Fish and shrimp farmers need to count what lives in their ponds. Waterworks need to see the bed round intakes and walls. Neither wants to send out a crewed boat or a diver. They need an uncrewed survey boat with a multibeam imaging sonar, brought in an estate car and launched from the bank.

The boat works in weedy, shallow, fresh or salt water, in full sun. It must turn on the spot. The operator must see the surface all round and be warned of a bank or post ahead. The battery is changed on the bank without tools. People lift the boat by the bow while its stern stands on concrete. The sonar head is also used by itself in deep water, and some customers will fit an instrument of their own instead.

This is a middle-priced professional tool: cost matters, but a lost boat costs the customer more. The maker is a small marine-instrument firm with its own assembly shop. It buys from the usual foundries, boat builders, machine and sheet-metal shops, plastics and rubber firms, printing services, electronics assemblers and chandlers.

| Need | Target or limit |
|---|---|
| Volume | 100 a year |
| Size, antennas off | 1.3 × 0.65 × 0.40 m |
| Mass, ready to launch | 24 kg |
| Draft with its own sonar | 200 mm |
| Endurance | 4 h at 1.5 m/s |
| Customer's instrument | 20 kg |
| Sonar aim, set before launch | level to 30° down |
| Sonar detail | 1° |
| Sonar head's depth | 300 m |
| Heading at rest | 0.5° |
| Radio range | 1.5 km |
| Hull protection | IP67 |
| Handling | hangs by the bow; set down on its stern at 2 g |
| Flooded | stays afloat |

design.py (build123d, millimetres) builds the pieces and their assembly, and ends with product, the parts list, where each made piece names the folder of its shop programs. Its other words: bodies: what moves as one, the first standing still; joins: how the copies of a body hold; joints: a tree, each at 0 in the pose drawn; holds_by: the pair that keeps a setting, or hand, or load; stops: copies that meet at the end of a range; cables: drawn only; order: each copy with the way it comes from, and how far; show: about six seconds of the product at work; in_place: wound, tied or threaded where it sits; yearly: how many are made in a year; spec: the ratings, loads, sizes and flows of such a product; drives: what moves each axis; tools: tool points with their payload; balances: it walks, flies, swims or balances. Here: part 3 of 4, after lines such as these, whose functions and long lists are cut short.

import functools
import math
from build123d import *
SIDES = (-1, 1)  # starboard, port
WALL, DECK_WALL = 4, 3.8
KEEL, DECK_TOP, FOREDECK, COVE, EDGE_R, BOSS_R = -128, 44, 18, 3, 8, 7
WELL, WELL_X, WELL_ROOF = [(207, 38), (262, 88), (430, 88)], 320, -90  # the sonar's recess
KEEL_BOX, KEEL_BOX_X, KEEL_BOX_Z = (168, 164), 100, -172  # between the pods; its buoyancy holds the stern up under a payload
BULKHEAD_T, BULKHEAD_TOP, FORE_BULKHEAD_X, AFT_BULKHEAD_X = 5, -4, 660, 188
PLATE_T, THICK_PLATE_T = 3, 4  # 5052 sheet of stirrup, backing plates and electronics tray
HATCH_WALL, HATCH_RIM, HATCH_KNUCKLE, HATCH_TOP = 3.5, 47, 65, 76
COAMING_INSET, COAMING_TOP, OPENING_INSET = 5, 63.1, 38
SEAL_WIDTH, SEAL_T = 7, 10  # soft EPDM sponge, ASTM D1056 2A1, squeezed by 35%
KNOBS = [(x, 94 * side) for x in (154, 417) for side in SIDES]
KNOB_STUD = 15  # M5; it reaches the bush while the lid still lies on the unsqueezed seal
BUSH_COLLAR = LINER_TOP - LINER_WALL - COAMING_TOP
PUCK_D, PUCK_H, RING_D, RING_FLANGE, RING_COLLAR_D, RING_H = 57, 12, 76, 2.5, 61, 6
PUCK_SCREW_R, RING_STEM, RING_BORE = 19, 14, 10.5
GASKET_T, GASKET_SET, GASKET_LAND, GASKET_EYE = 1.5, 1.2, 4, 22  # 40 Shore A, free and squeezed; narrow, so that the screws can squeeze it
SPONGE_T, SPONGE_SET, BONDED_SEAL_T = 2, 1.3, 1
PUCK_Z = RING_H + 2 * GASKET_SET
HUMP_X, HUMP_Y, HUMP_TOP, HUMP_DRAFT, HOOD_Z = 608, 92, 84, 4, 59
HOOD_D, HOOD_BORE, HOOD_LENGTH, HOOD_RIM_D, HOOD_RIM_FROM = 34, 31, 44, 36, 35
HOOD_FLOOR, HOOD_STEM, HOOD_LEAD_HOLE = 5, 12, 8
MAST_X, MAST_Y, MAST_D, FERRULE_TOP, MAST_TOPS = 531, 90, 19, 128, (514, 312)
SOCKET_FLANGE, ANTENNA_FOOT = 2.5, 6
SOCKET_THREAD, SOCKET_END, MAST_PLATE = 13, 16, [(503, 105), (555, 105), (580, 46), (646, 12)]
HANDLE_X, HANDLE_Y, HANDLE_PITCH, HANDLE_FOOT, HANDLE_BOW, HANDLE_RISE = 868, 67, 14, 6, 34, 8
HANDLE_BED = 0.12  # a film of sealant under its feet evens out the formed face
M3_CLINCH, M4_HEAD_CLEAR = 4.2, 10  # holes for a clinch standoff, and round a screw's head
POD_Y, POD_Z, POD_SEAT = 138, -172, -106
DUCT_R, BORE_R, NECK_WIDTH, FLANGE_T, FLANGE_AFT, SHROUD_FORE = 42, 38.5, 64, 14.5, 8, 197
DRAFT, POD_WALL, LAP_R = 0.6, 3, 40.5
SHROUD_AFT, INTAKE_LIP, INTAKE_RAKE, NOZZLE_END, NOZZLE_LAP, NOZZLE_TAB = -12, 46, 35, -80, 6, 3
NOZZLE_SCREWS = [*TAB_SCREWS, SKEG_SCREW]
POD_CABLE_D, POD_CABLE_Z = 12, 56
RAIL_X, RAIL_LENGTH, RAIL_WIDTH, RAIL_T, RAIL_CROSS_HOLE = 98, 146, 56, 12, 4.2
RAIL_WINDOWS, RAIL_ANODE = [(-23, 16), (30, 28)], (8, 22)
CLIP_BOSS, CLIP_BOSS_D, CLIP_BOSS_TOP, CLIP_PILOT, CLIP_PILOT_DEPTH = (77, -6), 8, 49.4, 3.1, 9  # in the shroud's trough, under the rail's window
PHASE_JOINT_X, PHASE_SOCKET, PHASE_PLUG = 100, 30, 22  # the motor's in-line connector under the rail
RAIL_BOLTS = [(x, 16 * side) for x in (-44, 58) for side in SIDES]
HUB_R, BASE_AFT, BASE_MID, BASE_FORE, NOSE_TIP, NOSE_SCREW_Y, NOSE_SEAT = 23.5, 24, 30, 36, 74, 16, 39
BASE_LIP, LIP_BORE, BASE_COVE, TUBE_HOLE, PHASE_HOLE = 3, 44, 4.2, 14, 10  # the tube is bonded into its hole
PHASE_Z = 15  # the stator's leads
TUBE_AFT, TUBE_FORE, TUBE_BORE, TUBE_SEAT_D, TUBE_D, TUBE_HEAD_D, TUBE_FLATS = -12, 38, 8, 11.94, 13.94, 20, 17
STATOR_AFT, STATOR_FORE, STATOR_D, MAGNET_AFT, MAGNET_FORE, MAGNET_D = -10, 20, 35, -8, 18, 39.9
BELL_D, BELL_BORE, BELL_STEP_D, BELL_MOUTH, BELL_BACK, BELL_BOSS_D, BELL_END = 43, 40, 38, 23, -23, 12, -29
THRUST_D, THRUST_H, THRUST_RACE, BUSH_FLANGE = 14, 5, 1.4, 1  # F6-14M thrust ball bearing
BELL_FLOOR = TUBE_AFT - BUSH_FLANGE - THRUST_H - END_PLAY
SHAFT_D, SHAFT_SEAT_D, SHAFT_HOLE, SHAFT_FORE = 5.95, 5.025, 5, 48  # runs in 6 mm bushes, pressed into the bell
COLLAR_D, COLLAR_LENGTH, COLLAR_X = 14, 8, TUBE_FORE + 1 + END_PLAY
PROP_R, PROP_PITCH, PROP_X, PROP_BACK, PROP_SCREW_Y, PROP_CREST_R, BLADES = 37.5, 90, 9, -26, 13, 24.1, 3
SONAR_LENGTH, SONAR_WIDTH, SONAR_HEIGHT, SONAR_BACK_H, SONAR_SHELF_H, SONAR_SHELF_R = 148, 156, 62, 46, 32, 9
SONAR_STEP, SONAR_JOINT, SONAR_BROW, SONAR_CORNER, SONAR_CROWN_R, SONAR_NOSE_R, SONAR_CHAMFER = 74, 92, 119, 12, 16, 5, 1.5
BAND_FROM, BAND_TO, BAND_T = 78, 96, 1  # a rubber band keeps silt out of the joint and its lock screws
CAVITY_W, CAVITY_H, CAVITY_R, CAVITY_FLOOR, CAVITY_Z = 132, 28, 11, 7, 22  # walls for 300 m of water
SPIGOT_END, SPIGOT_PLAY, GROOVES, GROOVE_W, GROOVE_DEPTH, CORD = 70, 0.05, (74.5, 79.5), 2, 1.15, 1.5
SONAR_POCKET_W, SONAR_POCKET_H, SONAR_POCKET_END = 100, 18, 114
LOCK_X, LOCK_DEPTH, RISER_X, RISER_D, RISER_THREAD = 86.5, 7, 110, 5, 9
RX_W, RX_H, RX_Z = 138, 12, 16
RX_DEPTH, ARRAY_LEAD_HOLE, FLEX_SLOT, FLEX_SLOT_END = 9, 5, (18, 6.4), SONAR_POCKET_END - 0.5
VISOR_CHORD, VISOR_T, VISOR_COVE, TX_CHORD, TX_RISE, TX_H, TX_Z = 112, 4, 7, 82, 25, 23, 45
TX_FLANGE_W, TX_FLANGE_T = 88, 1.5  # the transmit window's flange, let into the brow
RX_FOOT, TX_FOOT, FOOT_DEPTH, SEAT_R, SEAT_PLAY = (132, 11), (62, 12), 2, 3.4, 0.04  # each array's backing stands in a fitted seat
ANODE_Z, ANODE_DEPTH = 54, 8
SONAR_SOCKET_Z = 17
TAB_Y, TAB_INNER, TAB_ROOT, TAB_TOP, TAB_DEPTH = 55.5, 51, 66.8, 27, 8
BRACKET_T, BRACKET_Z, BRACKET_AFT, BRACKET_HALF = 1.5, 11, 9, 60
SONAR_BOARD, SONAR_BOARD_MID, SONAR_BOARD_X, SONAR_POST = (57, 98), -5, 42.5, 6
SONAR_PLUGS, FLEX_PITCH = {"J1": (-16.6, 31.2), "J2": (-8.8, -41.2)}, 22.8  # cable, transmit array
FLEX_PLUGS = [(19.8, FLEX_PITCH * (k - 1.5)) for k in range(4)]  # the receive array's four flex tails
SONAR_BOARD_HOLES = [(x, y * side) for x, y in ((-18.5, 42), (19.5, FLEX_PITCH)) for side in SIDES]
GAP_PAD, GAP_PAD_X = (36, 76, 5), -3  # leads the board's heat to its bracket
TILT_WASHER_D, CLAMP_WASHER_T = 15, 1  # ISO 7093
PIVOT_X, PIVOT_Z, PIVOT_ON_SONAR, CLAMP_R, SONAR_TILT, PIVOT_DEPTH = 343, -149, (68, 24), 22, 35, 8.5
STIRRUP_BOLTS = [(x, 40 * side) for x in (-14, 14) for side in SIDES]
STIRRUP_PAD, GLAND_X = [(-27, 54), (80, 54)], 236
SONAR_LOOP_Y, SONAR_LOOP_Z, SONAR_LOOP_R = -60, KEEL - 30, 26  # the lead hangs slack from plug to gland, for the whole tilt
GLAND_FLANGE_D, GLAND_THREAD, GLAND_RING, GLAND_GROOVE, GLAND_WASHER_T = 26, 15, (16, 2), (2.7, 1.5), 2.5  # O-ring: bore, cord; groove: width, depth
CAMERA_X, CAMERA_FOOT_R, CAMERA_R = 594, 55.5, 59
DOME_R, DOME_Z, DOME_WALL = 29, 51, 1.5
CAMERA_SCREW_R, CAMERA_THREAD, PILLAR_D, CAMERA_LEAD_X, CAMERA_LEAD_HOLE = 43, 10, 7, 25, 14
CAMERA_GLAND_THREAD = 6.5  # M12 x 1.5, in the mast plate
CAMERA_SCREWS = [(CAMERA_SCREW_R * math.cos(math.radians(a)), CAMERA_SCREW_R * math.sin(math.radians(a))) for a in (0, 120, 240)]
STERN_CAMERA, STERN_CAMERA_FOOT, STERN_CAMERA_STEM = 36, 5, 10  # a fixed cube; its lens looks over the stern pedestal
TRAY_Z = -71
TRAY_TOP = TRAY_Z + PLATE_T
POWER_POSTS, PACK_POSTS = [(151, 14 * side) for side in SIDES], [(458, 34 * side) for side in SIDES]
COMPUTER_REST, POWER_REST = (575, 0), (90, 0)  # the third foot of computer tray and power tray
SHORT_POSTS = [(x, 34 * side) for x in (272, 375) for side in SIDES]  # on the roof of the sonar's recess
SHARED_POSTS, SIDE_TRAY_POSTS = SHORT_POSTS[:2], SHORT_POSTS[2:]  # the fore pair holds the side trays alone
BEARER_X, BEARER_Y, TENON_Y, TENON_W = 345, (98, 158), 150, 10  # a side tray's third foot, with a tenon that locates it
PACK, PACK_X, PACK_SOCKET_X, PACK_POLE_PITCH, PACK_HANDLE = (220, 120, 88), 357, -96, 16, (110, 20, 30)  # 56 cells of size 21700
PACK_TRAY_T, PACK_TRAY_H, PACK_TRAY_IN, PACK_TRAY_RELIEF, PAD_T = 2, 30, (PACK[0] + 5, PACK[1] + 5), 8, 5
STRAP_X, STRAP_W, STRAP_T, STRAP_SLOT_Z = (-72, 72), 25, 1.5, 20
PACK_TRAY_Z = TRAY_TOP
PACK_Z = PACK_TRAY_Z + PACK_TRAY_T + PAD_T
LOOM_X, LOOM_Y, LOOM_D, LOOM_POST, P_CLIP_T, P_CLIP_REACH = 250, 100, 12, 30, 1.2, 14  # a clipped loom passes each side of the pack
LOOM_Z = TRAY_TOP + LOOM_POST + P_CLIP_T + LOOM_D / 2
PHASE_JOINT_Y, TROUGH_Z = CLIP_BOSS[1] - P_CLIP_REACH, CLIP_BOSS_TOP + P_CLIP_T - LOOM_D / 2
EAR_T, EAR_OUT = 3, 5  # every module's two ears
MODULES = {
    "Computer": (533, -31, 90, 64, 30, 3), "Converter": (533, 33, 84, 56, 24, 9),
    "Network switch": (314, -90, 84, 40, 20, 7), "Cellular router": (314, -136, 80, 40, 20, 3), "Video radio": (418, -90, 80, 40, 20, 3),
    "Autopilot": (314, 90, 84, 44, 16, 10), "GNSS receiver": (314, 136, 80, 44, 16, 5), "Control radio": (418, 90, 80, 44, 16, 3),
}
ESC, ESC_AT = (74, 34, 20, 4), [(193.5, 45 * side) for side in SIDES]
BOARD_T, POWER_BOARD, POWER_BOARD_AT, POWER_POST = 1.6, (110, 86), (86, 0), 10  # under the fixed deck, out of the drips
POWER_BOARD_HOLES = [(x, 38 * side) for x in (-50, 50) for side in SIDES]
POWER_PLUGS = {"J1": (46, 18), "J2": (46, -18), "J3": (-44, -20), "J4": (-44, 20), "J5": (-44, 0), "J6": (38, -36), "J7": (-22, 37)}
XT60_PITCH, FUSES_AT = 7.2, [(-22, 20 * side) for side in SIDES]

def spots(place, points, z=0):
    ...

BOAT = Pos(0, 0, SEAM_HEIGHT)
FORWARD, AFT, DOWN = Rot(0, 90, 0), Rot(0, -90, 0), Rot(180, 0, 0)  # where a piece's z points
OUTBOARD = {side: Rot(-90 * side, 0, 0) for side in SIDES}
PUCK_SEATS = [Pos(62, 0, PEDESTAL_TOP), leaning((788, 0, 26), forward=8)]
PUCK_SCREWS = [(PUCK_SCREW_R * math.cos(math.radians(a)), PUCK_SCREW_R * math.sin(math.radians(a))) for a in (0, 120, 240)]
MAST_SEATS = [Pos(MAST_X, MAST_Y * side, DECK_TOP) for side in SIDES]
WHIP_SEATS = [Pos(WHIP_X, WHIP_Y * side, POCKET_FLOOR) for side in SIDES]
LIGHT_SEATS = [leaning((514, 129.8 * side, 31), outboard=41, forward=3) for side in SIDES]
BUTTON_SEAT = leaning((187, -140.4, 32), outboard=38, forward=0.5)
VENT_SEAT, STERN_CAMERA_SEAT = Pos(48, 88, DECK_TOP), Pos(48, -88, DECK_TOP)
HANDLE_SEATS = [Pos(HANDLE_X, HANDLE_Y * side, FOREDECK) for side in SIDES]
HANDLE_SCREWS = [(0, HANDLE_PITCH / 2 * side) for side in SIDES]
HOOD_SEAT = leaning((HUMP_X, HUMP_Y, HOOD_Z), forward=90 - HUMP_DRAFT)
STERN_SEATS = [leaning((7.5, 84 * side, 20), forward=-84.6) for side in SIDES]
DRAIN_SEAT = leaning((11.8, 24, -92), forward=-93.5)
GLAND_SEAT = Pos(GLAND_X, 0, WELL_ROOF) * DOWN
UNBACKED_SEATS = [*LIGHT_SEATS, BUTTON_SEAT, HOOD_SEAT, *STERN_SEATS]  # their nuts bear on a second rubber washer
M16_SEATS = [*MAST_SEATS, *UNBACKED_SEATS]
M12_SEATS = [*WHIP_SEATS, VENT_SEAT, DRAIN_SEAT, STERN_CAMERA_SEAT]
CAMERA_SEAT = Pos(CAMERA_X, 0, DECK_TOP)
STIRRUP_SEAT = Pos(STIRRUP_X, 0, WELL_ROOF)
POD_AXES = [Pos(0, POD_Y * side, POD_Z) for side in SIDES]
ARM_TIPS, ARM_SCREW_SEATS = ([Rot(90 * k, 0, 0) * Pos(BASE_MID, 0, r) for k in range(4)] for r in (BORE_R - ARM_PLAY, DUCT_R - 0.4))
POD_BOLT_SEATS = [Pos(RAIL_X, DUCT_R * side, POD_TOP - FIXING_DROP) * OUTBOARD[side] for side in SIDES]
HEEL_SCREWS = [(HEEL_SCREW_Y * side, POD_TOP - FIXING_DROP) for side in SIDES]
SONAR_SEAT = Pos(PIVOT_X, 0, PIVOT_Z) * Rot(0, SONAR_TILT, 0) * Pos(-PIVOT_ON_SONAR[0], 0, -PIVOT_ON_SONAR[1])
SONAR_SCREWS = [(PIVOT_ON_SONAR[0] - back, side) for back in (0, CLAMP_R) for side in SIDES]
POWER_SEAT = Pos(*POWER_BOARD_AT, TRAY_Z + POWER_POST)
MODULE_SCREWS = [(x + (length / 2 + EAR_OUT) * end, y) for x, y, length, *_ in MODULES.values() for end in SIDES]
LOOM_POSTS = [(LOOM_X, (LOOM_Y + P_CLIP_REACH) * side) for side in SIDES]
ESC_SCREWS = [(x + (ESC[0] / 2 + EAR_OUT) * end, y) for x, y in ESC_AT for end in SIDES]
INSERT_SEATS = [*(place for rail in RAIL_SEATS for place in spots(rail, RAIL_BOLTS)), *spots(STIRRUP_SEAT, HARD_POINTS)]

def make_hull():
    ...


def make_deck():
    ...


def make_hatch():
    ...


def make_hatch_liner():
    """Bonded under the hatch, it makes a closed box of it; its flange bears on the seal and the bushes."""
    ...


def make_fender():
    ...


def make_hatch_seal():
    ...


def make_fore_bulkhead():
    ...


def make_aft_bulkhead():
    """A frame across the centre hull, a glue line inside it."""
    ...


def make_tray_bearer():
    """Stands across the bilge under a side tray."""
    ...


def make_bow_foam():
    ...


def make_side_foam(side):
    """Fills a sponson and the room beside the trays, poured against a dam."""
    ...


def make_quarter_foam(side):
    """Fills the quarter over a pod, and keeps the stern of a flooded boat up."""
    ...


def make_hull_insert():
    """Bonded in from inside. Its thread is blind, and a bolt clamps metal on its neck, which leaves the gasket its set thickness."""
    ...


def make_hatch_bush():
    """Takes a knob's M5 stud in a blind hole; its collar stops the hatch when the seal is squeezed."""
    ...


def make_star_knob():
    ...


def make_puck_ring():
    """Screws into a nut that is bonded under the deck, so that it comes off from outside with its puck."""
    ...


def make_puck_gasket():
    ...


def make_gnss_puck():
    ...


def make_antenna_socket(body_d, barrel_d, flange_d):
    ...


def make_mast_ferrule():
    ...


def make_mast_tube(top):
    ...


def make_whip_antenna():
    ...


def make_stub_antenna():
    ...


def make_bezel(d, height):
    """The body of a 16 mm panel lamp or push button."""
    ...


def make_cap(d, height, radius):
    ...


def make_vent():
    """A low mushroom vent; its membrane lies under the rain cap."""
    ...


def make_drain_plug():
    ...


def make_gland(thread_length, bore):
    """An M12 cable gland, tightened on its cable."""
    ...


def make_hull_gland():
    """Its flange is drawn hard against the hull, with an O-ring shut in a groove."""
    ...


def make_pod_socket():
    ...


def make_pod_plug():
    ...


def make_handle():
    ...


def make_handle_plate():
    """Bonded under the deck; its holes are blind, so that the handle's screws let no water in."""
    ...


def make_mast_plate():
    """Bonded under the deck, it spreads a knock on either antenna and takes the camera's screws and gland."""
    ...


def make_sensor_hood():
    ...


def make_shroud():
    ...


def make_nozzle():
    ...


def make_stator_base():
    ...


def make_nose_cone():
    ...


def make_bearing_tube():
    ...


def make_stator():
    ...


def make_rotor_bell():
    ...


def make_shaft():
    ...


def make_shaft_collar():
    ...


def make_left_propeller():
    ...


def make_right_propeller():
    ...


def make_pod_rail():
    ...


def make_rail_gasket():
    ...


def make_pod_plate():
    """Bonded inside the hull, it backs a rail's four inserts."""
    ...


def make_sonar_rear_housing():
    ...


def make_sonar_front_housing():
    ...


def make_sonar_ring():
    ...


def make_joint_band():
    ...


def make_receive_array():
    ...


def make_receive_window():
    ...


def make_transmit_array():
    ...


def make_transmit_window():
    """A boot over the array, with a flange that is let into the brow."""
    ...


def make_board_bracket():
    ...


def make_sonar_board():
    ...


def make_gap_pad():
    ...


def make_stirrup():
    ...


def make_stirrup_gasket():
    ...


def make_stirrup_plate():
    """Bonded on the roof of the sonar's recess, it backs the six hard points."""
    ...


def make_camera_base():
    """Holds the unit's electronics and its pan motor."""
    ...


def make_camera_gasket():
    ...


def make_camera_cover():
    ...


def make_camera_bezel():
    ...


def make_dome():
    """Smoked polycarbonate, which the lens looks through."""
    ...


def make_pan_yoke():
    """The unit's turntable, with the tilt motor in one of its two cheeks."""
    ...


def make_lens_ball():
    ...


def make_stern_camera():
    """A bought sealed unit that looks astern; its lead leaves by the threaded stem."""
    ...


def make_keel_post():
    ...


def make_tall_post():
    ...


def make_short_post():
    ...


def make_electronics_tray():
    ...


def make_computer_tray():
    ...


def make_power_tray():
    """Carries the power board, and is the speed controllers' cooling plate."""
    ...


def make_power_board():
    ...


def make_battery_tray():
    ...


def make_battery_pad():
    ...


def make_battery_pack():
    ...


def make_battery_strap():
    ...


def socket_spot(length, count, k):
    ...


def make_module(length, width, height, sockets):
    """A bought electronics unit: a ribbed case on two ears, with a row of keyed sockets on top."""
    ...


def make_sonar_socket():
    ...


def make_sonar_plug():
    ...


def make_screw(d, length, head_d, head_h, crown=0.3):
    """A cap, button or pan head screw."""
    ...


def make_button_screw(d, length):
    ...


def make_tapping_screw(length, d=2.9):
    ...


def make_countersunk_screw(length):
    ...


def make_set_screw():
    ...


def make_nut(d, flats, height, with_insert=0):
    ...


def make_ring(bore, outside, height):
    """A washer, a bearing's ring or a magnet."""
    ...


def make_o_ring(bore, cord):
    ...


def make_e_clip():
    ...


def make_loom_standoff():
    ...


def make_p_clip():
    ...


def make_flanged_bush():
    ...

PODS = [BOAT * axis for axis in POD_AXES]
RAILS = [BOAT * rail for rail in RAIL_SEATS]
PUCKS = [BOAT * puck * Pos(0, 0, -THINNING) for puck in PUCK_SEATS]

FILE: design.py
SONAR, CAMERA, STIRRUP = BOAT * SONAR_SEAT, BOAT * CAMERA_SEAT, BOAT * STIRRUP_SEAT
BALL = CAMERA * Pos(0, 0, DOME_Z)
BEDDED = Pos(0, 0, (GASKET_SET - GASKET_T) / 2)  # a gasket is pressed alike by both its faces
SPONGE_BEDDED = Pos(0, 0, (SPONGE_SET - SPONGE_T) / 2)
PACK_SEAT = Pos(PACK_X, 0, PACK_Z)
UNDER_RAILS = [rail * Pos(0, 0, -GASKET_SET - RAIL_T) for rail in RAILS]
SONAR_BOARD_SEAT = SONAR_SEAT * Pos(SONAR_BOARD_X, 0, BRACKET_Z + SONAR_POST)


def over(place, height=0):
    return BOAT * place * Pos(0, 0, height)


def on_seal(place, height=0):
    return over(place, GASKET_SET + height)


def behind(place, depth=0):
    """Inside the shell, facing away from it."""
    wall = DECK_WALL if place.position.Z > 0 else WALL
    return BOAT * place * Pos(0, 0, -wall - depth) * DOWN


def on_sonar_side(x, side, out):
    return SONAR * Pos(x, (SONAR_WIDTH / 2 + out) * side, PIVOT_ON_SONAR[1]) * OUTBOARD[side]

if __name__ == "__main__":
    hatch_bush, knob, nylon_washer, nut_m8 = make_hatch_bush(), make_star_knob(), make_ring(5.3, 10, 1), make_nut(8, 13, 6.8)
    puck_gasket, stem_nut, puck_ring, puck, handle_plate = make_puck_gasket(), make_nut(16, 24, 8), make_puck_ring(), make_gnss_puck(), make_handle_plate()
    mast_socket, whip_socket, ferrule = make_antenna_socket(16, 15.9, 28), make_antenna_socket(12, 11.1, 24), make_mast_ferrule()
    nut_m16, nut_m12, lock_nut = make_nut(16, 19, 2.5), make_nut(12, 15, 2.5), make_nut(12, 15, 2.8)
    lamp, lamp_dome, pod_socket, pod_plug = make_bezel(23, 5), make_cap(18, 9, 8), make_pod_socket(), make_pod_plug()
    shroud, nozzle, stator_base, nose_cone = make_shroud(), make_nozzle(), make_stator_base(), make_nose_cone()
    bearing_tube, flanged_bush, stator, magnet_ring = make_bearing_tube(), make_flanged_bush(), make_stator(), make_ring(STATOR_D + 1, MAGNET_D, MAGNET_FORE - MAGNET_AFT)
    bell, shaft, collar, set_screw, e_clip = make_rotor_bell(), make_shaft(), make_shaft_collar(), make_set_screw(), make_e_clip()
    thrust_seat, thrust_bearing = make_ring(6.2, THRUST_D, THRUST_RACE), make_ring(6, THRUST_D - 0.2, THRUST_H - THRUST_RACE)
    insert, anode, cable_boot = make_hull_insert(), make_screw(4, 6.5, 9, 14, 2), make_ring(POD_CABLE_D, 16, 10)
    phase_socket, phase_plug = make_cap(LOOM_D, PHASE_SOCKET, 1.5), make_cap(LOOM_D, PHASE_PLUG, 1.5)
    tilt_washer, clamp_washer = make_ring(5.3, TILT_WASHER_D, 1), make_ring(5.3, TILT_WASHER_D, CLAMP_WASHER_T)
    panel_seal, socket_seal, rail_gasket = make_ring(16, 22, GASKET_T), make_ring(12, 17, GASKET_T), make_rail_gasket()
    rail, pod_plate, speed_controller = make_pod_rail(), make_pod_plate(), make_module(*ESC)
    keel_post, tall_post, short_post, side_tray, strap = make_keel_post(), make_tall_post(), make_short_post(), make_electronics_tray(), make_battery_strap()
    m3x5, m3x6, m3x8, m3x16 = (make_button_screw(3, length) for length in (5, 6, 8, 16))
    m4x8, m4x10, m4x12, m4x14, m4x16, m5x12, m6x12, m6x20 = (make_button_screw(*size) for size in ((4, 8), (4, 10), (4, 12), (4, 14), (4, 16), (5, 12), (6, 12), (6, 20)))
    lead_bush = make_ring(PHASE_HOLE - 1, PHASE_HOLE, BASE_FORE - BASE_AFT + 1)
    tapping_long, clip_screw, bearer = make_tapping_screw(13), make_tapping_screw(9.5, 3.9), make_tray_bearer()
    countersunk_3x12, lock_screw, sonar_ring = make_countersunk_screw(12), make_countersunk_screw(16), make_sonar_ring()
    m4x90, pod_nut, m8_washer = make_screw(4, 90, 7, 4), make_nut(4, 7, 3.2, 5), make_ring(8.4, 16, 1.6)
    sonar_post, power_post, loom_post, p_clip = make_ring(3, M3_CLINCH, SONAR_POST), make_ring(3, M3_CLINCH, POWER_POST), make_loom_standoff(), make_p_clip()
    units = {name: BOAT * Pos(x, y, TRAY_TOP) * make_module(*size) for name, (x, y, *size) in MODULES.items()}

    assembly = Compound(children=[
        BOAT * make_hull(),  # Hull-1
        BOAT * make_deck(),  # Deck-1
        BOAT * make_fender(),  # Fender-1
        BOAT * make_fore_bulkhead(),  # Fore bulkhead-1
        BOAT * make_aft_bulkhead(),  # Aft bulkhead-1
        BOAT * make_bow_foam(),  # Bow foam-1
        BOAT * make_side_foam(-1),  # Starboard foam-1
        BOAT * make_side_foam(1),  # Port foam-1
        BOAT * make_quarter_foam(-1),  # Starboard quarter foam-1
        BOAT * make_quarter_foam(1),  # Port quarter foam-1
        *[over(place, -GASKET_SET) * insert for place in INSERT_SEATS],  # Hull insert
        BOAT * make_hatch(),  # Hatch-1
        BOAT * make_hatch_liner(),  # Hatch liner-1
        BOAT * Pos(0, 0, COAMING_TOP + (BUSH_COLLAR - SEAL_T) / 2) * make_hatch_seal(),  # Hatch seal-1
        *[place * hatch_bush for place in spots(BOAT, KNOBS, COAMING_TOP)],  # Hatch bush
        *[place * DOWN * m8_washer for place in spots(BOAT, KNOBS, COAMING_TOP - DECK_WALL)],  # Bush washer
        *[place * DOWN * nut_m8 for place in spots(BOAT, KNOBS, COAMING_TOP - DECK_WALL - 1.6)],  # Bush nut
        *[place * nylon_washer for place in spots(BOAT, KNOBS, HATCH_TOP)],  # Knob washer
        *[place * knob for place in spots(BOAT, KNOBS, HATCH_TOP + 1)],  # Star knob

        *[place * Pos(0, 0, z) * puck_gasket for z in (GASKET_SET - GASKET_T, GASKET_SET + RING_H) for place in PUCKS],  # Puck gasket
        *[place * Pos(0, 0, GASKET_SET) * puck_ring for place in PUCKS],  # Puck ring
        *[behind(place) * stem_nut for place in PUCK_SEATS],  # Stem nut
        *[place * Pos(0, 0, PUCK_Z) * puck for place in PUCKS],  # GNSS puck
        *[place * DOWN * countersunk_3x12 for at in PUCKS for place in spots(at, PUCK_SCREWS, GASKET_SET + 0.04)],  # Puck screw
        BOAT * Pos(0, 0, DECK_TOP - DECK_WALL - THICK_PLATE_T) * make_mast_plate(),  # Mast plate-1
        CAMERA * Pos(CAMERA_LEAD_X, 0, -DECK_WALL - THICK_PLATE_T) * DOWN * make_gland(CAMERA_GLAND_THREAD, 4.1),  # Camera gland-1
        *[on_seal(place) * mast_socket for place in MAST_SEATS],  # Mast socket
        *[on_seal(place, ANTENNA_FOOT) * ferrule for place in MAST_SEATS],  # Antenna ferrule
        on_seal(MAST_SEATS[0], FERRULE_TOP - DECK_TOP) * make_mast_tube(MAST_TOPS[0]),  # Long antenna-1
        on_seal(MAST_SEATS[1], FERRULE_TOP - DECK_TOP) * make_mast_tube(MAST_TOPS[1]),  # Short antenna-1
        *[on_seal(place) * whip_socket for place in WHIP_SEATS],  # Whip socket
        on_seal(WHIP_SEATS[0], ANTENNA_FOOT) * make_whip_antenna(),  # Whip antenna-1
        on_seal(WHIP_SEATS[1], ANTENNA_FOOT) * make_stub_antenna(),  # Stub antenna-1
        *[on_seal(place) * lamp for place in LIGHT_SEATS],  # Side light
        *[on_seal(place, 5) * lamp_dome for place in LIGHT_SEATS],  # Light dome
        on_seal(BUTTON_SEAT) * make_bezel(22, 3),  # Main switch-1
        on_seal(BUTTON_SEAT, 3) * make_cap(13, 6, 2),  # Switch cap-1
        on_seal(HOOD_SEAT) * make_sensor_hood(),  # Sensor hood-1
        on_seal(HOOD_SEAT, HOOD_FLOOR) * make_cap(HOOD_BORE - 0.3, 30, 1),  # Obstacle sensor-1
        *[on_seal(place) * pod_socket for place in STERN_SEATS],  # Pod socket
        *[on_seal(place, 3) * pod_plug for place in STERN_SEATS],  # Pod plug
        *[place * BEDDED * panel_seal for place in [*map(over, M16_SEATS), *map(behind, UNBACKED_SEATS)]],  # Panel seal
        *[over(place) * BEDDED * socket_seal for place in M12_SEATS],  # Socket seal
        *[behind(place, THICK_PLATE_T if place in MAST_SEATS else GASKET_SET) * nut_m16 for place in M16_SEATS],  # Panel nut
        *[behind(place) * nut_m12 for place in WHIP_SEATS],  # Socket nut
        on_seal(VENT_SEAT) * make_vent(),  # Vent-1
        on_seal(STERN_CAMERA_SEAT) * make_stern_camera(),  # Stern camera-1
        on_seal(DRAIN_SEAT) * make_drain_plug(),  # Drain plug-1
        over(GLAND_SEAT) * make_hull_gland(),  # Cable gland-1
        over(GLAND_SEAT, GLAND_GROOVE[1] / 2) * make_o_ring(*GLAND_RING),  # Gland O-ring-1
        behind(GLAND_SEAT) * make_ring(13, 24, GLAND_WASHER_T),  # Gland washer-1
        behind(GLAND_SEAT, GLAND_WASHER_T) * make_nut(12, 18, 6),  # Gland nut-1
        *[behind(place) * lock_nut for place in (VENT_SEAT, STERN_CAMERA_SEAT)],  # Lock nut
        behind(DRAIN_SEAT) * make_nut(12, 18, 10.8),  # Drain nut-1
        BOAT * Pos(HANDLE_X, 0, FOREDECK + HANDLE_BED) * make_handle(),  # Bow handle-1
        *[over(place, -DECK_WALL) * handle_plate for place in HANDLE_SEATS],  # Handle plate
        *[place * m4x16 for foot in HANDLE_SEATS for place in spots(over(foot, HANDLE_BED), HANDLE_SCREWS, HANDLE_FOOT)],  # Handle screw

        *[place * Pos(0, 0, -GASKET_SET) * BEDDED * rail_gasket for place in RAILS],  # Rail gasket
        *[place * rail for place in UNDER_RAILS],  # Pod rail
        *[place * Pos(0, 0, WALL) * pod_plate for place in RAILS],  # Pod plate
        *[place * DOWN * m6x20 for at in UNDER_RAILS for place in spots(at, RAIL_BOLTS)],  # Rail bolt
        *[pod * shroud for pod in PODS],  # Shroud
        *[pod * place * Pos(0, 0, 0.1) * m4x90 for pod, place in zip(PODS, POD_BOLT_SEATS)],  # Pod bolt
        *[pod * place * Pos(0, 0, 0.1) * pod_nut for pod, place in zip(PODS, POD_BOLT_SEATS[::-1])],  # Pod nut
        *[pod * Pos(FLANGE_AFT + 0.05, y, z) * AFT * m4x10 for pod in PODS for y, z in HEEL_SCREWS],  # Heel screw
        *[pod * Pos(FLANGE_AFT + POD_WALL + 0.15, 0, POD_CABLE_Z) * Rot(0, 89, 0) * cable_boot for pod in PODS],  # Cable boot
        *[pod * Pos(PHASE_JOINT_X, PHASE_JOINT_Y, TROUGH_Z) * AFT * phase_socket for pod in PODS],  # Phase socket
        *[pod * Pos(PHASE_JOINT_X, PHASE_JOINT_Y, TROUGH_Z) * FORWARD * phase_plug for pod in PODS],  # Phase plug
        *[pod * Pos(CLIP_BOSS[0], PHASE_JOINT_Y, CLIP_BOSS_TOP + 2 * P_CLIP_T) * Rot(0, 0, 90) * DOWN * p_clip for pod in PODS],  # Phase clip
        *[pod * Pos(*CLIP_BOSS, CLIP_BOSS_TOP + 2 * P_CLIP_T) * clip_screw for pod in PODS],  # Clip screw
        *[pod * nozzle for pod in PODS],  # Nozzle
        *[pod * Pos(SHROUD_AFT - NOZZLE_TAB, y, z) * AFT * tapping_long for pod in PODS for y, z in NOZZLE_SCREWS],  # Nozzle screw
        *[pod * stator_base for pod in PODS],  # Stator base
        *[pod * Pos(BASE_AFT, 0, PHASE_Z) * FORWARD * lead_bush for pod in PODS],  # Lead bush
        *[pod * place * Pos(0, 0, -0.24) * countersunk_3x12 for pod in PODS for place in ARM_SCREW_SEATS],  # Arm screw
        *[pod * nose_cone for pod in PODS],  # Nose cone
        *[pod * Pos(NOSE_SEAT, NOSE_SCREW_Y * side, 0) * FORWARD * m3x8 for pod in PODS for side in SIDES],  # Nose screw
        *[pod * bearing_tube for pod in PODS],  # Bearing tube
        *[pod * end * flanged_bush for pod in PODS for end in (Pos(TUBE_FORE, 0, 0) * FORWARD, Pos(TUBE_AFT, 0, 0) * AFT)],  # Flanged bush
        *[pod * Pos(TUBE_AFT - BUSH_FLANGE, 0, 0) * AFT * thrust_seat for pod in PODS],  # Thrust seat
        *[pod * Pos(BELL_FLOOR, 0, 0) * FORWARD * thrust_bearing for pod in PODS],  # Thrust bearing
        *[pod * stator for pod in PODS],  # Stator
        *[pod * Pos(MAGNET_AFT, 0, 0) * FORWARD * magnet_ring for pod in PODS],  # Magnet ring
        *[pod * bell for pod in PODS],  # Rotor bell
        *[pod * shaft for pod in PODS],  # Shaft
        *[pod * Pos(BELL_END, 0, 0) * AFT * e_clip for pod in PODS],  # Shaft clip
        *[pod * Pos(COLLAR_X, 0, 0) * collar for pod in PODS],  # Shaft collar
        *[pod * Pos(COLLAR_X + COLLAR_LENGTH / 2, 0, SHAFT_D / 2 + 4) * set_screw for pod in PODS],  # Set screw
        PODS[0] * make_right_propeller(),  # Right propeller-1
        PODS[1] * make_left_propeller(),  # Left propeller-1
        *[pod * Pos(PROP_BACK, PROP_SCREW_Y * side, 0) * AFT * m3x8 for pod in PODS for side in SIDES],  # Hub screw

        STIRRUP * Pos(0, 0, -GASKET_SET) * BEDDED * make_stirrup_gasket(),  # Stirrup gasket-1
        STIRRUP * Pos(0, 0, -GASKET_SET) * make_stirrup(),  # Stirrup-1
        STIRRUP * Pos(0, 0, WALL) * make_stirrup_plate(),  # Stirrup plate-1
        *[place * DOWN * m6x12 for place in spots(STIRRUP, STIRRUP_BOLTS, -GASKET_SET - PLATE_T)],  # Stirrup bolt
        *[on_sonar_side(x, side, 0) * tilt_washer for x, side in SONAR_SCREWS],  # Tilt washer
        *[on_sonar_side(x, side, 1 + PLATE_T) * clamp_washer for x, side in SONAR_SCREWS],  # Clamp washer
        *[on_sonar_side(x, side, 1 + PLATE_T + CLAMP_WASHER_T) * m5x12 for x, side in SONAR_SCREWS],  # Tilt screw
        SONAR * make_sonar_rear_housing(),  # Sonar rear housing-1
        SONAR * make_sonar_front_housing(),  # Sonar front housing-1
        *[SONAR * Plane.YZ.offset(x).location * sonar_ring for x in GROOVES],  # Sonar O-ring
        *[SONAR * Pos(LOCK_X, (SONAR_WIDTH / 2 - BAND_T - 0.04) * side, CAVITY_Z) * OUTBOARD[side] * lock_screw for side in SIDES],  # Lock screw
        SONAR * make_joint_band(),  # Joint band-1
        SONAR * Pos(SONAR_LENGTH - RX_DEPTH, 0, 0) * make_receive_array(),  # Receive array-1
        SONAR * Pos(SONAR_LENGTH - RX_DEPTH, 0, 0) * make_receive_window(),  # Receive window-1
        SONAR * Pos(SONAR_BROW, 0, 0) * make_transmit_array(),  # Transmit array-1
        SONAR * Pos(SONAR_BROW, 0, 0) * make_transmit_window(),  # Transmit window-1
        SONAR * Pos(RISER_X, 0, 0) * DOWN * make_ring(6.7, 11, BONDED_SEAL_T),  # Port seal-1
        SONAR * Pos(RISER_X, 0, -BONDED_SEAL_T) * DOWN * make_button_screw(6, 8),  # Port screw-1
        SONAR * Pos(SONAR_STEP, 0, ANODE_Z) * AFT * anode,  # Anode-1
        *[place * Pos(*RAIL_ANODE) * DOWN * anode for place in UNDER_RAILS],  # Anode
        SONAR * make_board_bracket(),  # Board bracket-1
        *[SONAR * Pos(SPIGOT_END - BRACKET_T, TAB_Y * side, CAVITY_Z) * AFT * m3x8 for side in SIDES],  # Bracket screw
        *[place * sonar_post for place in spots(over(SONAR_BOARD_SEAT), SONAR_BOARD_HOLES, -SONAR_POST)],  # Sonar standoff
        over(SONAR_BOARD_SEAT) * make_sonar_board(),  # Sonar board-1
        over(SONAR_BOARD_SEAT) * Pos(GAP_PAD_X, 0, (BRACKET_T - SONAR_POST) / 2) * make_gap_pad(),  # Gap pad-1
        *[place * m3x5 for place in spots(over(SONAR_BOARD_SEAT), SONAR_BOARD_HOLES, BOARD_T)],  # Board screw
        SONAR * Pos(0, 0, SONAR_SOCKET_Z) * AFT * make_sonar_socket(),  # Sonar socket-1
        SONAR * Pos(-4, 0, SONAR_SOCKET_Z) * AFT * make_sonar_plug(),  # Sonar plug-1

        CAMERA * SPONGE_BEDDED * make_camera_gasket(),  # Camera gasket-1
        CAMERA * make_camera_base(),  # Camera base-1
        CAMERA * make_camera_cover(),  # Camera cover-1
        CAMERA * make_camera_bezel(),  # Camera bezel-1
        CAMERA * make_dome(),  # Dome-1
        CAMERA * make_pan_yoke(),  # Pan yoke-1
        BALL * make_lens_ball(),  # Lens ball-1
        *[place * DOWN * m3x16 for place in spots(CAMERA, CAMERA_SCREWS, -DECK_WALL - THICK_PLATE_T)],  # Camera screw

        *[place * keel_post for place in spots(BOAT, [*POWER_POSTS, POWER_REST], KEEL_BOX_Z + WALL)],  # Keel post
        *[place * tall_post for place in spots(BOAT, [*PACK_POSTS, COMPUTER_REST], KEEL + WALL)],  # Tall post
        *[place * short_post for place in spots(BOAT, SHORT_POSTS, WELL_ROOF + WALL)],  # Short post
        *[BOAT * place * bearer for place in (Pos(2 * BEARER_X + BULKHEAD_T, 0, 0) * Rot(0, 0, 180), Pos())],  # Tray bearer
        *[BOAT * place * side_tray for place in (Pos(0, 0, TRAY_TOP) * DOWN, Pos(0, 0, TRAY_Z))],  # Electronics tray
        BOAT * Pos(0, 0, TRAY_Z) * make_computer_tray(),  # Computer tray-1
        BOAT * Pos(0, 0, TRAY_Z) * make_power_tray(),  # Power tray-1
        BOAT * Pos(PACK_X, 0, PACK_TRAY_Z) * make_battery_tray(),  # Battery tray-1
        *[place * m4x14 for place in spots(BOAT, POWER_POSTS, TRAY_TOP) + spots(BOAT, SHARED_POSTS + PACK_POSTS, PACK_TRAY_Z + PACK_TRAY_T)],  # Tray screw
        *[place * m4x12 for place in spots(BOAT, SIDE_TRAY_POSTS, TRAY_TOP)],  # Side tray screw
        *[place * loom_post for place in spots(BOAT, LOOM_POSTS, TRAY_TOP)],  # Loom standoff
        *[place * Rot(0, 0, 90 * side) * Pos(-P_CLIP_REACH, 0, 0) * p_clip for side, place in zip(SIDES, spots(BOAT, LOOM_POSTS, TRAY_TOP + LOOM_POST))],  # Loom clip
        *[place * turn * m4x8 for z, turn in ((TRAY_Z, DOWN), (TRAY_TOP + LOOM_POST + 2 * P_CLIP_T, Pos())) for place in spots(BOAT, LOOM_POSTS, z)],  # Loom screw
        BOAT * Pos(PACK_X, 0, PACK_Z - PAD_T) * make_battery_pad(),  # Battery pad-1
        over(PACK_SEAT) * make_battery_pack(),  # Battery pack-1
        *[BOAT * Pos(PACK_X + x, 0, PACK_TRAY_Z) * strap for x in STRAP_X],  # Strap
        *[place * power_post for place in spots(over(POWER_SEAT), POWER_BOARD_HOLES, -POWER_POST)],  # Power standoff
        over(POWER_SEAT) * make_power_board(),  # Power board-1
        *[place * m3x5 for place in spots(over(POWER_SEAT), POWER_BOARD_HOLES, BOARD_T)],  # Board screw
        units["Computer"],  # Computer-1
        units["Network switch"],  # Network switch-1
        units["Converter"],  # Converter-1
        units["Video radio"],  # Video radio-1
        units["Cellular router"],  # Cellular router-1
        units["Autopilot"],  # Autopilot-1
        units["GNSS receiver"],  # GNSS receiver-1
        units["Control radio"],  # Control radio-1
        *[place * m3x6 for place in spots(BOAT, MODULE_SCREWS, TRAY_TOP + EAR_T)],  # Module screw
        *[place * speed_controller for place in spots(BOAT, ESC_AT, TRAY_TOP)],  # Speed controller
        *[place * m3x6 for place in spots(BOAT, ESC_SCREWS, TRAY_TOP + EAR_T)],  # Module screw
    ])


# ---- Harness

def at(place, x=0, y=0, z=0):
    return (place * Pos(x, y, z)).position


def outward(place, sign=1):
    return list((at(place, z=sign) - at(place)))


def lead(d, colour, *corners, bodies=(), radii=()):
    """A cable along straight runs between corners, each rounded to 3.4 diameters; bodies: what carries its first corners; radii: of its first bends, if wider."""
    points = [Vector(p) + BOAT.position for p in corners]
    bodies = [*bodies, *["hull"] * len(points)]
    radii = [*radii, *[3.4 * d] * len(points)]
    ways = [(b - a).normalized() for a, b in zip(points, points[1:])]
    through = [[bodies[0], list(points[0]), list(ways[0])]]
    for body, radius, p, before, after in zip(bodies[1:], radii, points[1:], ways, ways[1:]):
        back = radius * math.tan(math.radians(before.get_angle(after)) / 2)
        through += [[body, list(p - before * back), list(before)], [body, list(p + after * back), list(after)]]
    return {"d": d, "finish": f"{colour} rubber", "through": [*through, [bodies[len(points) - 1], list(points[-1]), list(ways[-1])]]}


def jumper(d, colour, a, b, z):
    """A lead that rises from one socket to the height z and drops into another."""
    return lead(d, colour, a, (a.X, a.Y, z), (b.X, b.Y, z), b)


def drop(d, colour, place, start, clear, to):
    """A lead that leaves a deck fitting along its axis, runs under the deck and drops into a socket."""
    knee = at(place, z=clear)
    return lead(d, colour, at(place, z=start), knee, (to.X, to.Y, min(knee.Z, 12)), to)


def rise(socket, height=20):
    return socket, socket + (0, 0, height)


def hang(place, start, clear):
    return at(place, z=start), at(place, z=clear)


def loom(d, colour, slot, *corners, to, bodies=(), radii=()):
    """A lead from the aft bay by its corners to its slot (y, z) in a clip, and on to a socket beside the pack."""
    y, z = math.copysign(LOOM_Y, to.Y) + slot[0], LOOM_Z + slot[1]
    return lead(d, colour, *corners, (LOOM_X - 6 - 3.4 * d, y, z), (LOOM_X + 13, y, z), (to.X, to.Y, max(z, to.Z + 4.5 * d)), to, bodies=bodies, radii=radii)


def round_pack(side, z):
    """The corners of a lead's way from the fore bay to one side of the pack."""
    return (488, 50 * side, z), (468, 90 * side, z)


def from_fore_bay(d, colour, a, b, z):
    return lead(d, colour, a, (a.X, a.Y, z), *round_pack(math.copysign(1, b.Y), z), (b.X, b.Y, z), b)


def port(name, k):
    x, y, length, _, height, sockets = MODULES[name]
    return Vector(x + socket_spot(length, sockets, k), y, TRAY_TOP + height)


def esc_port(n, k):
    return Vector(*ESC_AT[n], TRAY_TOP) + (socket_spot(ESC[0], ESC[3], k), 0, ESC[2])


def power_pad(name, across_by=0):
    return at(POWER_SEAT, POWER_PLUGS[name][0], POWER_PLUGS[name][1] + across_by, BOARD_T)


def in_sonar(d, colour, *corners):
    return lead(d, colour, *(at(SONAR_SEAT, *p) for p in corners), bodies=["sonar"] * len(corners))

def on_sonar_board(plug, *heights, aside=0):
    return [(SONAR_BOARD_X + plug[0] + aside, plug[1], BRACKET_Z + SONAR_POST + BOARD_T + height) for height in heights]


def phase_leads(axis, colour, y):
    """One phase from the cable's boot to the connector, and from there in a loop to the stator: the motor comes right out before it is unplugged."""
    lane, turn = PHASE_JOINT_Y - y, PHASE_JOINT_X + PHASE_PLUG + 14 + y
    core = [(22, -y, POD_CABLE_Z - 2), (42, lane / 2, TROUGH_Z), (60, lane, TROUGH_Z), (PHASE_JOINT_X - PHASE_SOCKET, lane, TROUGH_Z)]
    tail = [(PHASE_JOINT_X + PHASE_PLUG, lane, TROUGH_Z), (turn, lane, TROUGH_Z), (turn, y + 6, TROUGH_Z), (69, y + 6, TROUGH_Z), (55, y, TROUGH_Z), (55, y, PHASE_Z), (STATOR_FORE, y, PHASE_Z)]
    return [lead(2.6, colour, *(at(axis, *p) for p in way)) for way in (core, tail)]


def stern_loop(n):
    """A thruster's slack cable, from its plug round to the pod."""
    plug = on_seal(STERN_SEATS[n], 45)
    return {"d": POD_CABLE_D, "finish": "black rubber", "through": [
        ["hull", list(at(plug)), outward(plug)],
        *(["hull", list(at(BOAT, *point)), list(way)] for point, way in STERN_LOOPS[n]),
        ["hull", list(at(PODS[n], SHROUD_AFT - NOZZLE_TAB, 0, POD_CABLE_Z)), [1, 0, 0]],
        ["hull", list(at(PODS[n], 22, 0, POD_CABLE_Z)), [1, 0, 0]],
    ]}


# Points and directions; the port loop swings inboard, behind the pedestal
STERN_LOOPS = [
    [((-98, -112, 8), (-0.75, -0.3, -0.6)), ((-128, -132, -44), (0, -0.12, -1)), ((-80, -POD_Y, -98), (0.93, 0, -0.37))],
    [((-76, 50, 14), (-0.2, -0.9, -0.4)), ((-96, 18, -30), (-0.4, 0, -0.9)), ((-116, 66, -90), (0, 0.9, -0.4)), ((-76, 126, -112), (0.9, 0.4, -0.2))],
]
POLES = (("red", XT60_PITCH / 2), ("black", -XT60_PITCH / 2))
PORT_SLOTS = [(0, 0), *((4.2 * math.cos(k * math.pi / 4), 4.2 * math.sin(k * math.pi / 4)) for k in range(8))]
STARBOARD_SLOTS = [(-2.8, 0), (2, 0), (-1.2, 3.7)]
CABLES = [
    *(lead(5.5, colour, *rise(at(PACK_SEAT, PACK_SOCKET_X, PACK_POLE_PITCH / 2 * side, PACK[2] + 4), 23), *rise(power_pad(terminal), 88)[::-1]) for colour, terminal, side in (("red", "J1", 1), ("black", "J2", -1))),
    *(jumper(4, colour, power_pad(plug, y), esc_port(n, 1 + k), -28 + 5 * k) for n, plug in enumerate(("J3", "J4")) for k, (colour, y) in enumerate(POLES)),
    *(lead(7, "black", *rise(esc_port(n, 0), 50), *hang(STERN_SEATS[n], GASKET_SET - 13, -60)[::-1]) for n in (0, 1)),
    *(stern_loop(n) for n in (0, 1)),
    *(cable for axis in POD_AXES for colour, y in (("blue", -3), ("black", 0), ("grey", 3)) for cable in phase_leads(axis, colour, y)),
    *(lead(2.4, colour, *rise(power_pad("J5", y * 0.55), 46), (200, 56 + y, -16), *((x, LOOM_Y + slot[0], LOOM_Z + slot[1]) for x in (LOOM_X - 14, LOOM_X + 13)),
           *round_pack(1, -30 + y / 2)[::-1], *rise(port("Converter", 0) + (0, y * 0.55, 0), 14 + y / 2)[::-1]) for (colour, y), slot in zip(POLES, PORT_SLOTS[1:])),
    *(from_fore_bay(3, "red", port("Converter", 1 + k), port(name, 0), -24 + 4 * (k % 3)) for k, name in enumerate(("Control radio", "Autopilot", "GNSS receiver", "Video radio", "Network switch", "Cellular router"))),
    from_fore_bay(4, "blue", port("Computer", 1), port("Network switch", 1), -11),
    from_fore_bay(3, "grey", port("Computer", 0), port("Autopilot", 3), -11),
    *(loom(2.4, "white", PORT_SLOTS[7 + n], *rise(esc_port(n, 3), 34), to=port("Autopilot", 1 + n)) for n in (0, 1)),
    loom(2.4, "white", PORT_SLOTS[6], *rise(power_pad("J7"), 40), (200, 62, -20), to=port("Autopilot", 4)),
    jumper(3, "red", port("Converter", 7), port("Computer", 2), -18),
    *(jumper(4, "blue", port("Network switch", 2 + k), port(name, 1), -16) for k, name in enumerate(("Cellular router", "Video radio"))),
    *(jumper(3, "grey", port(name, 1), port("Autopilot", 5 + k), -22) for k, name in enumerate(("GNSS receiver", "Control radio"))),
    *(lead(1.6, colour, *hang(LIGHT_SEATS[n] * Pos(y / 3, 0, 0), GASKET_SET - 16, -30), *((512 + y / 3, 70 * side, 22) for side in by), *rise(port("Autopilot", 7 + n) + (0, y / 3, 0), 40)[::-1]) for n, by in enumerate((SIDES, ())) for colour, y in POLES),
    lead(4, "grey", *hang(HOOD_SEAT, GASKET_SET + HOOD_FLOOR, -28), (HUMP_X - 28, HUMP_Y, 0), *rise(port("Autopilot", 9), 52)[::-1]),
    *(drop(1.6, colour, BUTTON_SEAT * Pos(x, 0, 0), GASKET_SET - 16, -34, power_pad("J6") + (x, 0, 0)) for colour, x in (("red", -2.5), ("white", 0), ("black", 2.5))),
    loom(2.8, "brown", PORT_SLOTS[5], *hang(PUCK_SEATS[0], PUCK_Z - 5, -34), (150, LOOM_Y, 24), to=port("GNSS receiver", 3)),
    lead(2.8, "brown", *hang(PUCK_SEATS[1], PUCK_Z - 5, -27), (FORE_BULKHEAD_X, 110, -2), *rise(port("GNSS receiver", 4), 50)[::-1]),
    *(loom(2.8, "brown", slot, *hang(place, GASKET_SET - SOCKET_END, -26), (200, 120 * side, -9), to=port(name, 2)) for side, slot, place, name in zip(SIDES, (STARBOARD_SLOTS[0], PORT_SLOTS[0]), WHIP_SEATS, ("Cellular router", "GNSS receiver"))),
    *(drop(2.8, "brown", place, GASKET_SET - SOCKET_END, -28, port(name, 2)) for place, name in zip(MAST_SEATS, ("Video radio", "Control radio"))),
    lead(4, "blue", *hang(CAMERA_SEAT * Pos(CAMERA_LEAD_X, 0, 0), SPONGE_SET, -42), (CAMERA_X, -60, 4), *rise(port("Network switch", 4), 40)[::-1]),
    loom(4, "blue", STARBOARD_SLOTS[2], *hang(STERN_CAMERA_SEAT, GASKET_SET - STERN_CAMERA_STEM, -22), (200, -105, -9), to=port("Network switch", 6)),
    loom(5.5, "black", STARBOARD_SLOTS[1], *(at(SONAR_SEAT, -22, y, SONAR_SOCKET_Z) for y in (-22, SONAR_LOOP_Y)), *((GLAND_X, y, SONAR_LOOP_Z) for y in (SONAR_LOOP_Y, 0)), (GLAND_X, 0, LOOM_Z),
         to=port("Network switch", 5), bodies=["sonar"], radii=[SONAR_LOOP_R] * 3),
    # 130 mm of lead lie in a loop over the board, so that it is plugged in before the housing is shut
    *(in_sonar(1.2, colour, (CAVITY_FLOOR, y / 5, SONAR_SOCKET_Z + 4.5), (26 + y / 5, y / 5, 24), (28 + y / 5, y / 5 - 26, 29), (57 - y / 5, y / 5 - 26, 29), (57 - y / 5, 20 - y / 5, 29), *on_sonar_board(SONAR_PLUGS["J1"], 10.5, 0, aside=-y / 5)) for colour, y in POLES),
    *(in_sonar(1.2, colour, (SONAR_BROW - TX_FLANGE_T - FOOT_DEPTH, y, TX_Z), (RISER_X, y, TX_Z), (RISER_X, y, 25), *on_sonar_board(SONAR_PLUGS["J2"], 8, 0, aside=-y)) for colour, y in (("red", -1.25), ("black", 0), ("white", 1.25))),
    *(in_sonar(0.3, "orange", *((x, 0, RX_Z + k / 2) for x in (SONAR_LENGTH - RX_DEPTH - FOOT_DEPTH, SONAR_POCKET_END - 8)), (SPIGOT_END + 4, plug[1], CAVITY_Z), *on_sonar_board(plug, 1.5)) for k, plug in enumerate(FLEX_PLUGS)),
]


# ---- Product

def copies(name, first, last=None):
    """copies("Pin", 3): Pin-1 to Pin-3; copies("Pin", 3, 4): Pin-3 and Pin-4."""
    return [f"{name}-{k}" for k in (range(first, last + 1) if last else range(1, first + 1))]


def thread(male, d, pitch, z0, z1, x=0, y=0):
    return {"male": male, "d": d, "pitch": pitch, "from": [x, y, z0], "to": [x, y, z1]}


def unit(name, material, finish, grams, *threads):
    return {"bought": name, "material": material, "finish": finish, "grams": grams, **({"threads": list(threads)} if threads else {})}


def put(names, way, travel=40):
    return {"put": [names] if isinstance(names, str) else names, "from": way, "travel": travel}


def panel_fitting(fitting, nut, place):
    return [put(fitting, outward(place), 30), put(nut, outward(place, -1), 14)]


FROM_ABOVE, FROM_BELOW, FROM_AHEAD, FROM_ASTERN = [0, 0, 1], [0, 0, -1], [1, 0, 0], [-1, 0, 0]
SONAR_UP, SONAR_DOWN = outward(SONAR), outward(SONAR, -1)
SONAR_AHEAD, SONAR_ASTERN = outward(SONAR * FORWARD), outward(SONAR * AFT)
PROPELLERS = {1: "Right propeller-1", 2: "Left propeller-1"}
M16_FITTINGS = [*copies("Mast socket", 2), *([f"Side light-{n}", f"Light dome-{n}"] for n in (1, 2)), ["Main switch-1", "Switch cap-1"], "Sensor hood-1", *copies("Pod socket", 2)]
POSTS = [*copies("Keel post", 3), *copies("Tall post", 3), *copies("Short post", 4), *copies("Tray bearer", 2)]
FOAMS = ["Bow foam-1", "Starboard foam-1", "Port foam-1", "Starboard quarter foam-1", "Port quarter foam-1"]
CAMERA_PARTS = ["Camera base-1", "Camera cover-1", "Camera bezel-1", "Dome-1", "Pan yoke-1", "Lens ball-1"]
POD_NAMES = {1: "starboard", 2: "port"}


def pod_steps(n):
    pair = (2 * n - 1, 2 * n)
    return [
        {"group": f"rotor {n}", "steps": [
            {"put": [f"Rotor bell-{n}"]}, put(f"Shaft-{n}", FROM_AHEAD, 60), put(f"Shaft clip-{n}", FROM_BELOW), put([f"Thrust bearing-{n}", f"Thrust seat-{n}"], FROM_AHEAD, 70),
            put(f"Magnet ring-{n}", FROM_AHEAD, 60), put(PROPELLERS[n], FROM_ASTERN, 50), put(copies("Hub screw", *pair), FROM_ASTERN)]},
        {"group": f"motor {n}", "steps": [
            {"put": [f"Stator base-{n}"]}, put(f"Lead bush-{n}", FROM_AHEAD), put(f"Bearing tube-{n}", FROM_AHEAD, 60), put(f"Flanged bush-{pair[0]}", FROM_AHEAD), put(f"Flanged bush-{pair[1]}", FROM_ASTERN),
            put(f"Stator-{n}", FROM_ASTERN), put(f"@rotor {n}", FROM_ASTERN, 70), put(f"Shaft collar-{n}", FROM_AHEAD), put(f"Set screw-{n}", FROM_ABOVE),
            put(f"Nose cone-{n}", FROM_AHEAD), put(copies("Nose screw", *pair), FROM_AHEAD)]},
        {"group": f"connector {n}", "steps": [{"put": [f"Phase socket-{n}", f"Phase plug-{n}"]}, put(f"Phase clip-{n}", FROM_ASTERN)]},
        {"group": f"pod {n}", "steps": [  # wired on the bench: only its stern plug is left to connect
            {"put": [f"Shroud-{n}"]}, put(f"@motor {n}", FROM_ASTERN, 100), put(f"Cable boot-{n}", FROM_ABOVE), *(put(f"Arm screw-{4 * n - 3 + k}", outward(Rot(90 * k, 0, 0))) for k in range(4)),
            put(f"@connector {n}", FROM_ABOVE), put(f"Clip screw-{n}", FROM_ABOVE), put(f"Nozzle-{n}", FROM_ASTERN), put(copies("Nozzle screw", 3 * n - 2, 3 * n), FROM_ASTERN)]},
        put(f"Anode-{n + 1}", FROM_BELOW),
        put(f"@pod {n}", FROM_BELOW), put(f"Pod bolt-{n}", [0, SIDES[n - 1], 0], 100), put(f"Pod nut-{n}", [0, -SIDES[n - 1], 0], 7), put(copies("Heel screw", *pair), FROM_ASTERN),
        put(f"Pod plug-{n}", outward(STERN_SEATS[n - 1])),
    ]


def by_the_hatch(name, x=0, y=0, lift=6):
    """Lifted off its posts, shifted under the opening, and out."""
    return {"put": [name], "path": [[0, 0, lift], [x, y, 0], [0, 0, 170]]}


def side_tray_steps(n):
    modules = [f"{name}-1" for name in list(MODULES)[3 * n - 1 : 3 * n + 2]]
    return [
        {"group": f"side tray {n}", "steps": [
            {"put": [f"Electronics tray-{n}"]}, put(modules, FROM_ABOVE), put(copies("Module screw", 6 * n - 1, 6 * n + 4), FROM_ABOVE),
            put(f"Loom standoff-{n}", FROM_ABOVE), put(f"Loom screw-{n}", FROM_BELOW), put(f"Loom clip-{n}", FROM_ABOVE), put(f"Loom screw-{n + 2}", FROM_ABOVE)]},
        by_the_hatch(f"@side tray {n}", y=-85 * SIDES[n - 1]), put(f"Side tray screw-{n}", FROM_ABOVE),
    ]


YELLOW, BLACK, WHITE, ANODISED = "#f2b000 plastic", "black plastic", "white plastic", "black anodised"
AL_BAR, AL_SHEET, STAINLESS = "aluminium 6061-T6", "aluminium 5052-H32", "stainless steel 316"
MADE = {
    ("ASA", YELLOW): ["Hull", "Deck", "Hatch", "Hatch liner"],
    ("ABS", "light grey plastic"): ["Fore bulkhead", "Aft bulkhead", "Tray bearer", "Keel post", "Tall post", "Short post"],
    ("foam", "black foam"): ["Hatch seal", "Camera gasket", "Battery pad"],
    ("rubber EPDM", "black rubber"): ["Puck gasket", "Rail gasket", "Stirrup gasket"],
    ("rubber CR", "#55555a rubber"): ["Receive window"],
    ("rubber CR", "black rubber"): ["Transmit window"],
    ("ASA", BLACK): ["Shroud", "Nose cone"],
    ("ASA", WHITE): ["Nozzle"],
    ("PA6-GF30", BLACK): ["Right propeller", "Left propeller"],
    (AL_BAR, "aluminium"): ["Puck ring", "Handle plate", "Bearing tube"],
    (AL_BAR, "grey paint"): ["Sensor hood"],
    (AL_BAR, ANODISED): ["Stator base", "Sonar rear housing", "Sonar front housing"],
    (AL_SHEET, "aluminium"): ["Mast plate", "Pod rail", "Pod plate", "Stirrup plate", "Board bracket", "Electronics tray", "Computer tray", "Power tray", "Battery tray"],
    (AL_SHEET, ANODISED): ["Stirrup"],
    (STAINLESS, "stainless steel"): ["Hatch bush", "Hull insert", "Shaft"],
    ("stainless steel 430", "black paint"): ["Rotor bell"],
    ("FR4", "green plastic"): ["Power board", "Sonar board"],
}
CUT_THREADS = {"Sensor hood": {"threads": [thread(True, 16, 1, -2, -HOOD_STEM)]}, "Puck ring": {"threads": [thread(True, 16, 1, -3, -RING_STEM)]}}
# Machine screws go in with thread locker, but for the pod bolts, which have lock nuts, and the tilt screws, which have a locking patch.
# At 3 N m each tilt screw clamps with 3 kN; the two in the slots then hold 20 N m, and the boat's weight on the sonar's edge asks 10.
FASTENERS = {
    "Bush washer": "ISO7089 M8", "Bush nut": "ISO4032 M8", "Puck screw": "ISO10642 M3x12", "Stem nut": "ISO4035 M16x1", "Drain nut": "ISO4032 M12x1.5", "Handle screw": "ISO7380 M4x16",
    "Rail bolt": "ISO7380 M6x20", "Pod bolt": "ISO4762 M4x90", "Pod nut": "ISO10511 M4", "Heel screw": "ISO7380 M4x10", "Nozzle screw": "TAPPING 2.9x13", "Nose screw": "ISO7380 M3x8",
    "Shaft clip": "DIN6799 4", "Set screw": "ISO4026 M3x4", "Hub screw": "ISO7380 M3x8", "Stirrup bolt": "ISO7380 M6x12", "Clip screw": "TAPPING 3.9x9.5",
    "Tilt screw": "ISO7380 M5x12", "Lock screw": "ISO10642 M3x16", "Port screw": "ISO7380 M6x8", "Bracket screw": "ISO7380 M3x8",
    "Board screw": "ISO7380 M3x5", "Camera screw": "ISO7380 M3x16", "Tray screw": "ISO7380 M4x14", "Loom screw": "ISO7380 M4x8",
    "Module screw": "ISO7380 M3x6", "Sonar standoff": "STANDOFF M3x6", "Power standoff": "STANDOFF M3x10", "Side tray screw": "ISO7380 M4x12",
    "Gland washer": "ISO7089 M12", "Gland nut": "ISO4035 M12x1.5",
}
THRUSTER_MOTOR = "frameless brushless outrunner motor 3530, 190 KV, potted, sensorless, 30 V 450 W"
DOME_CAMERA = "sealed pan-tilt dome network camera 118 mm, 1080p, with two geared stepping motors, 24 V 4 W, IP67"
SIDE_LIGHT = "LED signal lamp M16, 12 V 0.5 W, IP67"
MAIN_SWITCH = "latching push button switch M16, changeover, 36 V 2 A, IP67"
THRUST_BEARING = "thrust ball bearing F6-14M, 6 x 14 x 5, zirconia, PEEK cage"
PHASE_CONNECTOR = "sealed in-line motor connector 12 mm, 3 pins, 60 V 35 A, IP68"
BUOYANCY = "two-part polyurethane buoyancy resin, rigid closed-cell, 40 kg/m3"
UNITS = {
    "Fender": unit("EPDM edge fender profile 15 x 14 for an 8 mm flange, 2.7 m", "rubber EPDM", "#38383c rubber", 320),
    "Bow foam": unit(BUOYANCY, "rigid cellular polyurethane resin", "#e8dcb0 foam", 225),
    "Starboard foam": unit(BUOYANCY, "rigid cellular polyurethane resin", "#e8dcb0 foam", 150),
    "Port foam": unit(BUOYANCY, "rigid cellular polyurethane resin", "#e8dcb0 foam", 150),
    **dict.fromkeys(("Starboard quarter foam", "Port quarter foam"), unit(BUOYANCY, "rigid cellular polyurethane resin", "#e8dcb0 foam", 75)),
    "Star knob": unit(f"stainless star knob 30 mm with stud M5 x {KNOB_STUD}", STAINLESS, "chrome", 34, thread(True, 5, 0.8, 0, -KNOB_STUD)),
    "GNSS puck": unit("multi-band GNSS patch antenna 57 mm, SMA, three M3", "ASA", WHITE, 70, *(thread(False, 3, 0.5, 0, 7, x, y) for x, y in PUCK_SCREWS)),
    "Mast socket": unit("N bulkhead socket, 5/8-24, sealed, M16 x 1 body", "brass", "chrome", 42, thread(True, 16, 1, 0, -SOCKET_THREAD), thread(True, 15.9, 1.06, ANTENNA_FOOT, ANTENNA_FOOT + 10)),
    "Antenna ferrule": unit("antenna base ferrule with N plug, 5/8-24", "aluminium", "black paint", 55, thread(False, 15.9, 1.06, 0, 11)),
    "Long antenna": unit("glass-fibre collinear antenna, 5.8 GHz, 12 dBi", "glass-fibre", "#8c8c90 plastic", 110),
    "Short antenna": unit("glass-fibre collinear antenna, 2.4 GHz, 5 dBi", "glass-fibre", "#8c8c90 plastic", 60),
    "Whip socket": unit("TNC bulkhead socket, 7/16-28, sealed, M12 x 1 body", "brass", "chrome", 30, thread(True, 12, 1, 0, -SOCKET_THREAD), thread(True, 11.1, 0.91, ANTENNA_FOOT, ANTENNA_FOOT + 10)),
    "Whip antenna": unit("4G whip antenna, TNC plug", "ABS", BLACK, 35, thread(False, 11.1, 0.91, 0, 11)),
    "Stub antenna": unit("UHF rod antenna, 450 MHz, TNC plug", "ABS", BLACK, 30, thread(False, 11.1, 0.91, 0, 11)),
